**Hand potato ricer: product brief**

**Who and why**
- Home cooks who want smooth mash without lumps, and who also press soft fruit and citrus.
- A cheap everyday article. Price decides the sale.
- 100,000 a year.

**What it does**
- Boiled food goes into a pierced cup. The user squeezes two handles over a bowl. Skins and pips stay behind.

**Targets**
- The cup holds at least 230 mL, brimful.
- Nothing larger than 3 mm passes through.
- A 150 N squeeze at the middle of the grip puts at least 500 N on the food. Allow 90 mm of handle for the hand.
- That squeeze leaves no lasting bend.
- The presser closes off the cup over at least the last 40 mm of its travel, so that food doesn't escape upward.
- When open, at least 60 mm of the cup's mouth is clear for a spoon.
- When closed, the grip spans at most 75 mm over the outside, with at least 20 mm between the handles for fingers.
- Mass is at most 550 g.

**Fit**
- It lies closed in a drawer space 290 mm long, 110 mm wide and 100 mm high.

**Environment**
- Boiling-hot food, fruit acid, daily dishwasher cycles.
- Food-contact rules apply, including (EC) No 1935/2004.
- Every surface that food passes over can be reached with a brush.

**Maker and suppliers**
- A housewares maker with a toolroom, presses, welding and polishing. The usual trade suppliers offer moulding, die casting, turning, wire goods, heading, rubber and coating.

## Design

**Getting 500 N out of a hand**

The brief asks for 500 N from 150 N, a ratio of at least 3.3. Handles that close in a straight line give 1, so they need a hinge and a lever arm.

There are two ways to lay out the lever. With the hinge between cup and hand, like pliers, the drawer sets the limit. A 93 mm rim puts the cup's axis 46.5 mm from one end, and the hinge needs about 55 mm more. The middle of the grip is 45 mm from the other end, which leaves 290 - 101.5 - 45 = 143.5 mm of arm. That gives 150 x 143.5 / 55 = 391 N, which is too little.

With the hinge at the nose and the cup between hinge and hand, the whole length works. I put the hinge 55 mm from the cup's axis, just clear of the rim, and the middle of the grip 205 mm from the hinge. The force is 150 x 205 / 55 = 559 N. The hinge takes the difference, 409 N, and it pulls upward on the frame.

**A cup that fits the drawer and the brush**

An 85 mm cup, 51.5 mm high, holds about 270 mL to the brim. A 70 mm cup of the same height would press harder but hold only about 180 mL.

Fixing the cup into the frame would save a fit, but it leaves a corner under the rim that no brush reaches. I let the cup hang in a ring by its flared rim and lift out. The rim overlaps the 85.4 mm bore by 3.8 mm a side, and pressing only seats it harder, so it needs no catch.

The floor has 189 holes of 2.5 mm. It is domed upward by 4 mm against the pressure, about 0.1 MPa, and the outer ring of holes lies on its lowest line, so it drains.

**A plate on a swinging arm**

The plate can't be fixed to the lever. Opening it by only 10 degrees would drive its far edge more than 6 mm past the cup's wall. So it hangs from a rivet in the lever, and the wall guides it. The plate is 82.4 mm across in an 83.8 mm bore, a gap of 0.69 mm a side when centred.

The price is stroke. The rivet moves on an arc, and at 36 degrees of opening it has shifted 12 mm toward the hinge. The plate then leans about 11 degrees and leaves a crescent of up to 3 mm at the far side. I count the cup as closed only below that point, about 33 mm of travel.

To reach 40 mm with the same shift, the arm would have to be about 78 mm. At the full drawer length the force is then 150 x 239 / 78 = 460 N, which misses the more important target. A guide link would keep the plate level, but it adds pieces and places to clean. A higher hinge would straighten the arc too, at the cost of a taller nose and ears. The low nose leaves the stroke too short, so the hinge must go up, and the cup must be deeper: at 40 mm of travel and the same lean, the plate's far edge would be 7 + 40 + 8 = 55 mm up, above the 51.5 mm rim. How far each must go has to be worked out together with the open lever's stop, the plate's way back into the cup and the span of the grip.

The lever opens 130 degrees, until its end lands on a step in the nose. The plate's edge is then still inside the rim's flare, so it finds its own way back in.

**Sheet metal throughout**

Dishwasher detergent attacks bare die-cast aluminium, and coated steel rusts once the coating chips. I use 304 stainless steel for everything. At 100,000 a year, press tools are worth their cost, and folded or drawn sheet gives stiffness without much metal.

The lever is a channel, open downward, pressed from 1.21 mm sheet. At the plunger rivet it carries 150 N x 150 mm = 22.5 N m. It is 21.6 mm deep there, and with the rivet holes taken out its section modulus is about 175 mm³, so the stress is about 130 MPa. It tapers toward the hand and widens to 28 mm at the palm.

**The necks beside the ring**

The frame combines nose, ring and lower handle. A separate ring would need welds at the most loaded places, and each would have to be ground and polished. Instead, a slotted blank is pressed into a channel, and a pointed spreader opens the slot into the ring. Trimming and piercing follow, so the two ear holes line up. An expanding core then beads the ring, before the final polish.

The weak place is where ring and handle meet. Plain bending there is mild, but the squeeze also twists the thin, open section. Twisting stiffness grows with the cube of thickness, so 1.9 mm sheet is nearly four times as stiff as the lever's 1.21 mm. A rib 2.2 mm high runs round the ring and through both necks into the handle. The cup helps as well: with 0.2 mm of play a side, its flare bears on the ring at the necks and props them. Ring bore and cup diameter must therefore be held closely.

**The smaller pieces**

The cup is drawn from 0.61 mm sheet, then restruck to dome the floor and turn the lip down. A gang punch pierces the floor last.

The plate, 0.76 mm thick, is dished to follow the floor, so little food stays behind. Its stem is a bent strap of 1.52 mm strip from a progressive die, with two legs that widen into feet. Two spot welds through each foot hold it to the plate.

Both pivots are shoulder rivets with 5 mm shanks, cold headed from wire. The shoulder stops the setting tool from pinching the walls together, so the joints stay free. Their lengths are particular to this ricer, so they are ordered to drawing from a heading supplier. Nothing comes from a catalogue.

**Putting it together**

The stem is welded to the plate, then pushed up into the lever and riveted. The cup drops into the ring. The plunger goes into the cup as the lever's cheeks go between the ears, and the hinge rivet closes the assembly.

**Check against the brief**

The model below still lacks the changes I call for here and above. All of them hold up its release, since each answers a missed target or a weak place. The figures in this list are for the model as it stands. The higher hinge and deeper cup mean that force, clear mouth, grip, mass and drawer size must be worked out again.

- Capacity, 230 mL: met, about 270 mL.
- Nothing over 3 mm: met, 2.5 mm holes.
- 500 N on the food: not shown yet. Without friction it is 559 N with the hand centred 205 mm from the hinge and the lever closed, where the plunger's arm is longest. The lower handle ends 8 mm short of the lever, so a 90 mm hand wholly on it is centred at 197 mm and gives 537 N. Finger scallops 24 mm nearer the hinge would give only 150 x 173 / 55 = 472 N, so the four in the handle have their middle at 197 mm too. The 37 N to spare there must cover friction and the slightly longer plunger arm that a higher hinge gives partway through the stroke, so the force has to be measured. If it falls short, both handles must grow into the 34 mm of length that the drawer leaves.
- No lasting bend at 150 N: to be tested. I expect none at the handle, but I estimate local peaks of 290 MPa in the rib's crease, 310 MPa at the plunger hole and 415 MPa in the cup's lip. These exceed annealed yield and rely on hardening from pressing. Before release, hardness readings on pressed pieces must show a yield above each peak; a piece that falls short needs thicker sheet.
- Cup closed over 40 mm: missed, about 33 mm. Trial pressings must also show that food doesn't rise through the crescent.
- 60 mm of clear mouth: met, about 75 mm.
- Grip, at most 75 mm outside and at least 20 mm inside: met, at most 67 mm over the outside and about 34 mm between the handles at the front end of the finger scallops.
- Mass, 550 g: met, 480 g.
- Drawer, 290 x 110 x 100 mm: met, 256 x 94 x 86 mm.
- Food contact, boiling-hot food, acid and dishwasher: 304; to be tested.
- Brush access: met for the cup and the plate's underside, missed in the thin seam under the stem's feet and in the 0.3 mm gaps between stem and lever. A weld all round each foot must close the seam, and a narrower strap must let a brush into the gaps. Its width has to be worked out, as a narrow strap bends the plunger rivet more, can slide sideways on it and leaves less room to weld between the legs. Trial welds must show that the 0.76 mm plate stays true.
- Cheap to make: not costed. Tools, pieces and polishing have to be priced before release.

One more trade-off and one weak place remain. At the start of pressing the handles stand about 190 mm apart, so the first part of the stroke takes two hands. And forcing the open lever against its stop, with an estimated 60 N, would bend it at the notch behind the hinge. The lever must be made deeper there, by an amount to be worked out with the new hinge and stop.

design.py (build123d, millimetres) builds the pieces and their assembly, and ends with product, the parts list, where each made piece names the folder of its shop programs. Its other words: bodies: what moves as one, the first standing still; joins: how the copies of a body hold; joints: a tree, each at 0 in the pose drawn; holds_by: the pair that keeps a setting, or hand, or load; stops: copies that meet at the end of a range; loops: pins that close a linkage; order: each copy with the way it comes from, and how far; show: about six seconds of the product at work; set: formed after fitting; comes_out: pulls right out; yearly: how many are made in a year; spec: the ratings, loads, sizes and flows of such a product; turn: leaves its place by turning.

FILE: design.py
from math import asin, cos, degrees, hypot, pi, radians, sin, tan

from build123d import *


# Frame, lever, cup and stem are drawn where they lie in the closed ricer; pairs of numbers are x, z.
LEVER_T, FRAME_T = 1.21, 1.9  # the squeeze twists the frame's necks, so it is the thickest sheet
PLAY = 0.3  # a side, between pressings that move on each other
FLANK = 45  # slope of the walls of steps and grooves
HINGE, PIVOT = (-55, 56.5), (0, 58.5)  # hinge rivet and plunger rivet
NOSE_X, EAR_BACK, EAR_R, NOTCH_R = -61, -47.5, 6, 2.5

OPEN = 130  # the lever's end lands on the step in the nose, while the plate's edge is still inside the rim

# Semi-tubular shoulder rivets, their tails rolled over on the near side
ROLL_D, ROLL_H, TAIL_D, BORE_D, RIVET_EDGE = 5.8, 0.8, 4, 3.1, 0.6
HEAD_D, HEAD_H, RIVET_D, BORE_DEPTH = 7.5, 1.5, 5, 1  # the shoulder keeps the walls from pinching
SHANK_HOLE, TAIL_HOLE = RIVET_D + 0.2, TAIL_D + 0.1

# Cup
CUP_D, CUP_H, CUP_CORNER, RIM_D = 85, 51.5, 7.5, 93
CUP_T, CUP_RISE, CUP_SLOPE, DOME_R = 0.61, 4, 20, 50  # the floor is domed up against the pressure
FLARE_R, FLARE_ANGLE, LIP_R, LIP_H = 1, 50, 0.8, 1.7
LIP = (RIM_D / 2 - CUP_T, CUP_H - CUP_T - LIP_R + LIP_R / tan(radians(FLARE_ANGLE / 2)))
FLARE_Z = LIP[1] - (LIP[0] - CUP_D / 2) / tan(radians(FLARE_ANGLE))
CUP_WALL = [(CUP_D / 2, FLARE_Z), LIP, (LIP[0], CUP_H - LIP_H)]
CUP_RADII = [DOME_R, CUP_CORNER, FLARE_R, LIP_R]
HOLE_D, HOLE_PITCH, HOLE_RINGS, HOLE_FIELD = 2.5, 4.6, 7, 69  # 189 holes; the outer ring drains the floor's lowest line
HOLE_RADII = [HOLE_FIELD / 2 * k / HOLE_RINGS for k in range(HOLE_RINGS + 1)]
HOLES = [spot.position for r in HOLE_RADII for spot in PolarLocations(r, max(1, round(2 * pi * r / HOLE_PITCH)))]

# Lever. A section is x, height of the crown, width, corner radius.
LEVER_W, LEVER_R = 20, 8  # widths
LEVER = [(x, z, LEVER_W, LEVER_R) for x, z in ((-63, 74), (-54, 73.8), (-42, 73.5), (-28, 73.3), (-14, 73.4), (0, 73.6),
                                               (14, 74.1), (28, 74.8), (42, 75.7), (56, 76.8), (70, 78))]
LEVER += [(84, 79.4, 20.5, 8.4), (98, 80.8, 22, 9.4), (112, 82.2, 23.5, 10.5), (126, 83.4, 25, 11.5), (140, 84.5, 26.5, 12.5),
          (153, 85.3, 27.5, 13.2), (165, 85.4, 28, 13.5), (177, 83.8, 28, 13.5), (188, 80.2, 28, 13.5), (198, 74.4, 28, 13.5)]
LEVER_EDGE = [(-44, 60), (-24, 55), (0, 52), (22, 54), (44, 57.6), (94, 68.2), (126, 75), (156, 79), (178, 77.2), (189, 75.9), (196, 75.6)]
SPOON_X, SPOON_L, SPOON_W = 171, 24, 27.5  # the tip's outline from above
BAND, BAND_R, BAND_H = [(-60, 40), (-35.5, 61), (5, 56), (68, 65.5), (108, 40)], 7, 1  # the lower edge steps outward
ARCH_W, ARCH_L, ARCH_TOP, ARCH_H = 9, 30, 65, 1.2  # the step arches over the plunger rivet
LEVER_GRIP = LEVER_W + 2 * ARCH_H

# Frame. The squeeze twists the ring at the handle's necks. The rib runs through them, and the cup props them: it fits closely, and its flare bears there.
RING_PLAY = 0.2  # a side, round the cup
RING_R, RING_LOW, NECK_R = CUP_D / 2 + RING_PLAY + FRAME_T, 24, 4.5
RING_TOP = FLARE_Z + RING_PLAY / tan(radians(FLARE_ANGLE))  # meets the cup's flare
RIB_Z, RIB_W, RIB_R, GUSSET_R = 35, 19.5, 6, 7.5
RIB_H, FLUTE_DEPTH = 2.2, 1.2
FLUTE_R, FLUTE_ARC = 2.5, 48
WEDGE, WEDGE_W = [(76, 10.2, 32.5), (81, 8.3, 32)], 12.5  # x, y, z of the crest near its tip, and where it has sunk into the wall
EAR_W = LEVER_W + 2 * (PLAY + FRAME_T)
NOSE_W, NOSE_LOW, NOSE_STEP = 16, 24.5, (43.4, 40.5)  # the step stops the open lever
NOSE_R, STEP_RADII = 7.5, [3.8, 4.8]
TAB_LOW, TAB_R = 13, 2
TAB = [(20, RING_LOW), (7, 19), (7, TAB_LOW)]  # y, z
DART_R, DART_AT = 6.5, (39.5, 0, 21)
HANDLE = [(38, 21.6, 14, 6.5), (46, 21.3, 14, 6.5), (56, 21, 14, 6.5), (68, 20.7, 15.5, 7.2), (80, 20.5, 18.5, 8.7), (93, 20.3, 21.5, 10.2),
          (106, 20, 24.5, 11.7), (119, 19.6, 27, 13), (132, 19.3, 29, 14), (144, 19, 30.5, 14.7), (155, 18.6, 31.5, 15.2),
          (165, 18.5, 32, 15.5), (174, 19.4, 32, 15.5), (182, 21.8, 32, 15.5), (190, 26.4, 32, 15.5)]  # widths
HANDLE_EDGE = [(44, RING_TOP), (58, 44), (80, 39.3), (124, 34.8), (160, 30.4), (187, 25.5)]  # level with the ring as far as the cup's flare bears
SCALLOPS, SCALLOP_R, SCALLOP_AT, SCALLOP_PITCH = 4, 22, Vector(112.5, 0, 21.1), Vector(19.5, 0, -0.2)

# Plunger
PLATE_D, PLATE_T, PLATE_H = 82.4, 0.76, 6.5
PLATE_CORNER = CUP_CORNER - (CUP_D - PLATE_D) / 2
PLATE_RADII = [4, PLATE_CORNER]
STEM_W, STEM_SPAN = 14, LEVER_W - 2 * (LEVER_T + PLAY)
STEM_T, STEM_BEND, STEM_TOP, STEM_HOLE = 1.52, 1.6, PIVOT[1] + 8, RIVET_D + PLAY
FOOT_W, FOOT_R, FEET_SPAN, STEM_TAPER = 38, 8, 38, (10, 20)  # the legs widen into the feet
FOOT_Z = CUP_T + CUP_RISE + PLATE_T
GROOVE_W, GROOVE_L, GROOVE_DEPTH, GROOVE_Z = 3, 35, 1.8, 33.5
RISES_AT = (-50, 12)  # this point of the plunger's plane rises upright while the plate leans on the cup
RICING, PRESSING = 500, 36  # newtons on the plate; degrees of the lever in which the plate closes the cup


def channel(sections, way, inset):
    """Solid form of a handle that opens upward (way 1) or downward (-1), inset from its outer face."""
    depth = 80
    with BuildPart() as form:
        for before, (x, z, width, r), after in zip([sections[0], *sections], sections, [*sections[1:], sections[-1]]):
            slope = (after[1] - before[1]) / (after[0] - before[0])
            with BuildSketch(Plane.YZ.offset(x)), Locations((0, z + way * (depth / 2 + inset * hypot(1, slope)))):
                RectangleRounded(width - 2 * inset, depth, r - inset)
        loft()
    return form.part


def raised(outline, height, inset):
    """What an outline raises on both walls of the lever."""
    with BuildPart() as pads:
        with BuildSketch(Plane.XZ.offset(LEVER_W / 2 + height - inset)):
            add(outline)
            if inset:
                offset(amount=-inset * tan(radians(FLANK / 2)))
        extrude(amount=-height - 0.5, taper=-FLANK)
        mirror(about=Plane.XZ)
    return pads.part


def sheet_section(points, radii, thickness, plane):
    """A sheet that lies to the left of a line with rounded corners."""
    with BuildSketch(plane) as section:
        with BuildLine():
            FilletPolyline(*points, radius=radii)
            offset(amount=thickness, side=Side.LEFT)
        make_face()
    return section.sketch


def dished(d, corner):
    """The line that floor and plate share, from the axis to the wall. Its middle is raised, and its rounded corner stands on z = 0."""
    slope = radians(CUP_SLOPE)
    low = corner * (1 - 1 / cos(slope) - tan(slope))
    return [(0, CUP_RISE), (d / 2 - (CUP_RISE - low) / tan(slope), CUP_RISE), (d / 2, low)]


def cup_line():
    return dished(CUP_D, CUP_CORNER) + CUP_WALL


def plate_line(height=PLATE_H):
    return dished(PLATE_D, PLATE_CORNER) + [(PLATE_D / 2, height)]


def both_sides(half):
    return [*half, *[(-u, v) for u, v in reversed(half)]]


def rib(inset):
    """A broad rib round the ring, fluted along each side. It bridges the necks and ends as a wedge on each wall of the handle."""
    ring, wall, turn = RING_R + RIB_H - RIB_R, HANDLE[0][2] / 2 + RIB_H - RIB_R, GUSSET_R + RIB_R
    start, flute = degrees(asin((wall + turn) / (ring + turn))), RING_R + RIB_H - FLUTE_DEPTH + FLUTE_R
    neck_x = (ring + turn) * cos(radians(start))

    def section(x, y, z, width):
        with BuildSketch(Plane.YZ.shift_origin((0, y - RIB_R, z)).offset(x)) as crest:
            SlotOverall(width - 2 * inset, 2 * (RIB_R - inset), rotation=90)
            split(bisect_by=Plane.YZ)
        return crest.sketch

    root, tip = section(neck_x, wall + RIB_R, RIB_Z, RIB_W), [section(*crest, WEDGE_W) for crest in WEDGE]
    with BuildPart() as bead:
        with BuildLine():
            arc = CenterArc((0, 0, RIB_Z), ring, start, 180 - start)
            TangentArc(arc @ 0, (neck_x, wall, RIB_Z), tangent=-(arc % 0))
        sweep(root)
        loft([root, *tip], ruled=True)
        with BuildSketch(Plane.XZ.rotated((0, 0, 90 - FLUTE_ARC))), Locations((flute, RIB_Z)):
            Circle(FLUTE_R + inset)
        revolve(revolution_arc=2 * FLUTE_ARC, mode=Mode.SUBTRACT)
        with Locations((0, 0, RIB_Z)), PolarLocations(flute, 2, 90 - FLUTE_ARC, 2 * FLUTE_ARC, endpoint=True):
            Sphere(FLUTE_R + inset, mode=Mode.SUBTRACT)
        mirror(about=Plane.XZ)
    return bead.part


def scallops(inset):
    with BuildPart() as hollows, Locations(*[SCALLOP_AT + SCALLOP_PITCH * k - (0, 0, SCALLOP_R) for k in range(SCALLOPS)]):
        Cylinder(SCALLOP_R + inset, CUP_D, rotation=(90, 0, 0))
    return hollows.part


def frame_form(inset, beaded):
    """Nose, ring and handle as one solid: the frame's outer face, or its inner one if inset by a sheet."""
    with BuildPart() as form:
        with Locations((0, 0, 50)):
            Cylinder(RING_R - inset, 115)
        with BuildSketch(Plane.YZ.offset(NOSE_X - 2)) as nose:
            with BuildLine():
                half = [(EAR_W / 2, 95), (EAR_W / 2, NOSE_STEP[0]), (NOSE_W / 2, NOSE_STEP[1]), (NOSE_W / 2, NOSE_LOW)]
                walls = FilletPolyline(*both_sides(half), radius=[*STEP_RADII, NOSE_R, NOSE_R, *reversed(STEP_RADII)])
                Line(walls @ 0, walls @ 1)
            make_face()
            if inset:
                offset(amount=-inset)
        extrude(amount=RING_R)
        add(channel(HANDLE, 1, inset))
        ring = form.faces().filter_by(GeomType.CYLINDER).sort_by(SortBy.AREA)[-1]
        fillet([e for e in ring.edges() if e.length < CUP_D and e.center().Z > TAB_LOW], NECK_R + inset)
        add(scallops(inset), mode=Mode.SUBTRACT)
        with Locations(DART_AT):  # stiffens the tab
            Sphere(DART_R - inset, rotation=(0, 0, 180))
        if beaded:
            add(rib(inset))
    return form.part


def make_frame(beaded=True):
    ear_top, tip = HINGE[1] + EAR_R, HANDLE_EDGE[-1]
    with BuildPart() as frame:
        add(frame_form(0, beaded))
        add(frame_form(FRAME_T, beaded), mode=Mode.SUBTRACT)
        with BuildSketch(Plane.XZ) as side:
            with BuildLine():
                Polyline(tip, (tip[0], 0), (0, 0), (0, RING_LOW), (NOSE_X, RING_LOW), (NOSE_X, ear_top), (EAR_BACK, ear_top), (EAR_BACK, RING_TOP), HANDLE_EDGE[0])
                Spline(*HANDLE_EDGE)
            make_face()
            fillet(side.vertices().group_by(Axis.Y)[-1], EAR_R)
            fillet(side.vertices().sort_by_distance((EAR_BACK, RING_TOP, 0))[0], NOTCH_R)
        extrude(amount=CUP_D, both=True, mode=Mode.INTERSECT)
        with BuildSketch(Plane.YZ) as under:  # the ring's lower edge, and the tab beside the cup
            Polygon(*both_sides([(CUP_D, -5), (CUP_D, RING_LOW), *TAB]), align=None)
            fillet(under.vertices(), TAB_R)
        extrude(amount=RING_R + NECK_R + 1, mode=Mode.SUBTRACT)
        for hole, way in ((SHANK_HOLE, -1), (TAIL_HOLE, 1)):
            with BuildSketch(Plane.XZ), Locations(HINGE):
                Circle(hole / 2)
            extrude(amount=way * EAR_W, mode=Mode.SUBTRACT)
    return frame.part


def lever_form(inset):
    """The lever as a solid: its outer face, or its inner one if inset by a sheet."""
    with BuildSketch() as band:
        with BuildLine():
            ThreePointArc(*BAND[1:4])
            Polyline(BAND[1], BAND[0], BAND[4], BAND[3])
        make_face()
        fillet(band.vertices(), BAND_R)
    with BuildSketch() as arch, Locations((PIVOT[0], ARCH_TOP - ARCH_L / 2)):
        SlotOverall(ARCH_L, ARCH_W, rotation=90)
    with BuildPart() as form:
        add(channel(LEVER, -1, inset))
        add(raised(band.sketch, BAND_H, inset))
        add(raised(arch.sketch, ARCH_H, inset))
    return form.part


def make_lever():
    low, notch, tip = HINGE[1] - EAR_R, LEVER_EDGE[0], LEVER_EDGE[-1]
    with BuildPart() as lever:
        add(lever_form(0))
        add(lever_form(LEVER_T), mode=Mode.SUBTRACT)
        with BuildSketch(Plane.XZ) as side:
            with BuildLine():
                Polyline(tip, (tip[0], 95), (NOSE_X, 95), (NOSE_X, low), (EAR_BACK, low), (EAR_BACK, notch[1]), notch)
                Spline(*LEVER_EDGE)
            make_face()
            fillet(side.vertices().group_by(Axis.Y)[0], EAR_R)
            fillet(side.vertices().sort_by_distance((EAR_BACK, notch[1], 0))[0], NOTCH_R)
        extrude(amount=LEVER_W, both=True, mode=Mode.INTERSECT)
        with BuildSketch(), Locations((SPOON_X, 0)):
            Rectangle(2 * SPOON_L, 2 * SPOON_W, align=(Align.MIN, Align.CENTER))
            Ellipse(SPOON_L, SPOON_W / 2, mode=Mode.SUBTRACT)
        extrude(amount=2 * CUP_H, mode=Mode.SUBTRACT)
        for hole, way in ((SHANK_HOLE, -1), (TAIL_HOLE, 1)):
            with BuildSketch(Plane.XZ):
                with Locations(HINGE):
                    Circle(SHANK_HOLE / 2)
                with Locations(PIVOT):
                    Circle(hole / 2)
            extrude(amount=way * LEVER_W, mode=Mode.SUBTRACT)
    return lever.part


def make_cup():
    with BuildPart() as cup:
        revolve(sheet_section(cup_line(), CUP_RADII, CUP_T, Plane.XZ))
        with BuildSketch(), Locations(*HOLES):
            Circle(HOLE_D / 2)
        extrude(amount=CUP_RISE + 2 * CUP_T, mode=Mode.SUBTRACT)
    return cup.part


def make_plate():
    with BuildPart() as plate:  # a disc shaped like the cup's floor, with a turned-up edge
        revolve(sheet_section(plate_line(), PLATE_RADII, PLATE_T, Plane.XZ))
    return plate.part


def make_stem():
    """A strap with two grooved legs."""
    inside = STEM_SPAN / 2 - STEM_T
    strap = both_sides([(-FEET_SPAN / 2, FOOT_Z), (-inside, FOOT_Z), (-inside, STEM_TOP - STEM_T)])
    with BuildPart() as stem:
        extrude(sheet_section(strap, [STEM_BEND + STEM_T, STEM_BEND, STEM_BEND, STEM_BEND + STEM_T], STEM_T, Plane.YZ), FOOT_W / 2, both=True)
        fillet(stem.edges().filter_by(Axis.Z).group_by(lambda e: abs(e.center().Y))[-1], FOOT_R)
        with BuildSketch(Plane.XZ):
            Polygon(*both_sides([(FOOT_W / 2, 0), (FOOT_W / 2, STEM_TAPER[0]), (STEM_W / 2, STEM_TAPER[1]), (STEM_W / 2, STEM_TOP)]), align=None)
        extrude(amount=FEET_SPAN, both=True, mode=Mode.INTERSECT)
        for face, mode in ((inside, Mode.ADD), (inside + STEM_T, Mode.SUBTRACT)):
            for plane in (Plane.XZ, Plane.XZ.rotated((0, 0, 180))):
                with BuildSketch(plane.offset(face)), Locations((0, GROOVE_Z)):
                    SlotOverall(GROOVE_L + 2 * GROOVE_DEPTH, GROOVE_W + 2 * GROOVE_DEPTH, rotation=90)
                extrude(amount=-GROOVE_DEPTH, taper=FLANK, mode=mode)
        with BuildSketch(Plane.XZ), Locations(PIVOT):
            Circle(STEM_HOLE / 2)
        extrude(amount=STEM_SPAN, both=True, mode=Mode.SUBTRACT)
    return stem.part


def rivet(grip, wall):
    """A shoulder rivet as set. Its head bears on z = 0."""
    with BuildPart() as pin:
        for d, start, length in ((HEAD_D, -HEAD_H, HEAD_H), (RIVET_D, 0, grip - wall), (TAIL_D, grip - wall, wall), (ROLL_D, grip, ROLL_H)):
            with BuildSketch(Plane.XY.offset(start)):
                Circle(d / 2)
            extrude(amount=length)
        with Locations((0, 0, grip - BORE_DEPTH)):
            Cylinder(BORE_D / 2, BORE_DEPTH + ROLL_H, align=(Align.CENTER, Align.CENTER, Align.MIN), mode=Mode.SUBTRACT)
        rims = pin.edges().filter_by(GeomType.CIRCLE).group_by(Axis.Z)
        fillet(rims[0] + rims[-1], RIVET_EDGE)
    return pin.part


def make_hinge_rivet():
    return rivet(EAR_W, FRAME_T)


def make_plunger_rivet():
    return rivet(LEVER_GRIP, LEVER_T)


if __name__ == "__main__":
    assembly = Compound(children=[
        Location() * make_frame(),  # Frame-1
        Location() * make_cup(),  # Cup-1
        Location() * make_lever(),  # Lever-1
        Location() * make_stem(),  # Stem-1
        Location((0, 0, CUP_T)) * make_plate(),  # Plate-1
        Location((HINGE[0], EAR_W / 2, HINGE[1]), (90, 0, 0)) * make_hinge_rivet(),  # Hinge rivet-1
        Location((PIVOT[0], LEVER_GRIP / 2, PIVOT[1]), (90, 0, 0)) * make_plunger_rivet(),  # Plunger rivet-1
    ])

STEEL = "stainless steel 304"
product = {
    "name": "Lever potato ricer",
    "yearly": 100000,
    "pieces": {
        "Frame": {"folder": "frame", "material": STEEL, "finish": "polished stainless steel"},
        "Lever": {"folder": "lever", "material": STEEL, "finish": "polished stainless steel"},
        "Cup": {"folder": "cup", "material": STEEL, "finish": "stainless steel"},
        "Stem": {"folder": "stem", "material": STEEL, "finish": "stainless steel"},
        "Plate": {"folder": "plate", "material": STEEL, "finish": "stainless steel"},
        "Hinge rivet": {"folder": "hinge_rivet", "material": STEEL, "finish": "stainless steel", "set": True},
        "Plunger rivet": {"folder": "plunger_rivet", "material": STEEL, "finish": "stainless steel", "set": True},
    },
    "bodies": {"frame": ["Frame-1", "Hinge rivet-1", "Cup-1"], "lever": ["Lever-1", "Plunger rivet-1"], "plunger": ["Stem-1", "Plate-1"]},
    "joins": [
        ["Stem-1", "Plate-1", "weld"],  # two spot welds through each foot
        ["Hinge rivet-1", "Frame-1", "stake"],
        ["Plunger rivet-1", "Lever-1", "stake"],
        ["Cup-1", "Frame-1", "rests"],  # hangs by its flare; it lifts out once the lever is open and the plunger swung up, but has no joint here
    ],
    "joints": [
        {"name": "open", "type": "hinge", "on": "frame", "moves": "lever", "at": [HINGE[0], 0, HINGE[1]], "axis": [0, -1, 0], "range": [0, OPEN], "holds_by": "hand"},
        # The plunger swings freely on its rivet, and its weight keeps the plate against the cup's wall and then its flare, on the hinge side.
        {"name": "plunge", "type": "turn-slide", "on": "frame", "moves": "plunger", "at": [RISES_AT[0], 0, RISES_AT[1]], "axis": [0, 0, 1], "about": [0, -1, 0],
         "range": {"slide": [0, 33], "turn": [0, 86]}, "comes_out": True},
    ],
    "loops": [{"between": ["lever", "plunger"], "at": [PIVOT[0], 0, PIVOT[1]], "axis": [0, 1, 0]}],
    "stops": [{"joint": "open", "at": 0, "between": ["Plate-1", "Cup-1"]}, {"joint": "open", "at": OPEN, "between": ["Lever-1", "Frame-1"]}],
    "order": [
        {"put": ["Frame-1"]},
        {"put": ["Cup-1"], "from": [0, 0, 1], "travel": 70},
        {"group": "plunger", "steps": [{"put": ["Plate-1"]}, {"put": ["Stem-1"], "from": [0, 0, 1], "travel": 20}]},
        {"group": "lever", "steps": [{"put": ["Lever-1"]}, {"put": ["@plunger"], "from": [0, 0, -1], "travel": 30},
                                     {"put": ["Plunger rivet-1"], "from": [0, 1, 0], "travel": 35}]},
        {"put": ["@lever"], "from": [0, 0, 1], "travel": 70},
        {"put": ["Hinge rivet-1"], "from": [0, 1, 0], "travel": 35},
    ],
    "spec": {
        "size": [256, 2 * (RING_R + RIB_H), 86], "grams": 480,
        "work": [{"drive": "open", "by": "hand", "out": "open", "travel": PRESSING, "newtons": RICING * (PIVOT[0] - HINGE[0])}],  # as a moment about the hinge
        "loads": [{"on": "Lever-1", "newtons": 150, "way": [0, 0, -1], "at": [150, 0, 85]}],
    },
    "show": [{"move": {"open": OPEN}, "seconds": 2}, {"move": {"open": 45}, "seconds": 1.5}, {"move": {"open": 0}, "seconds": 2.5}],
}
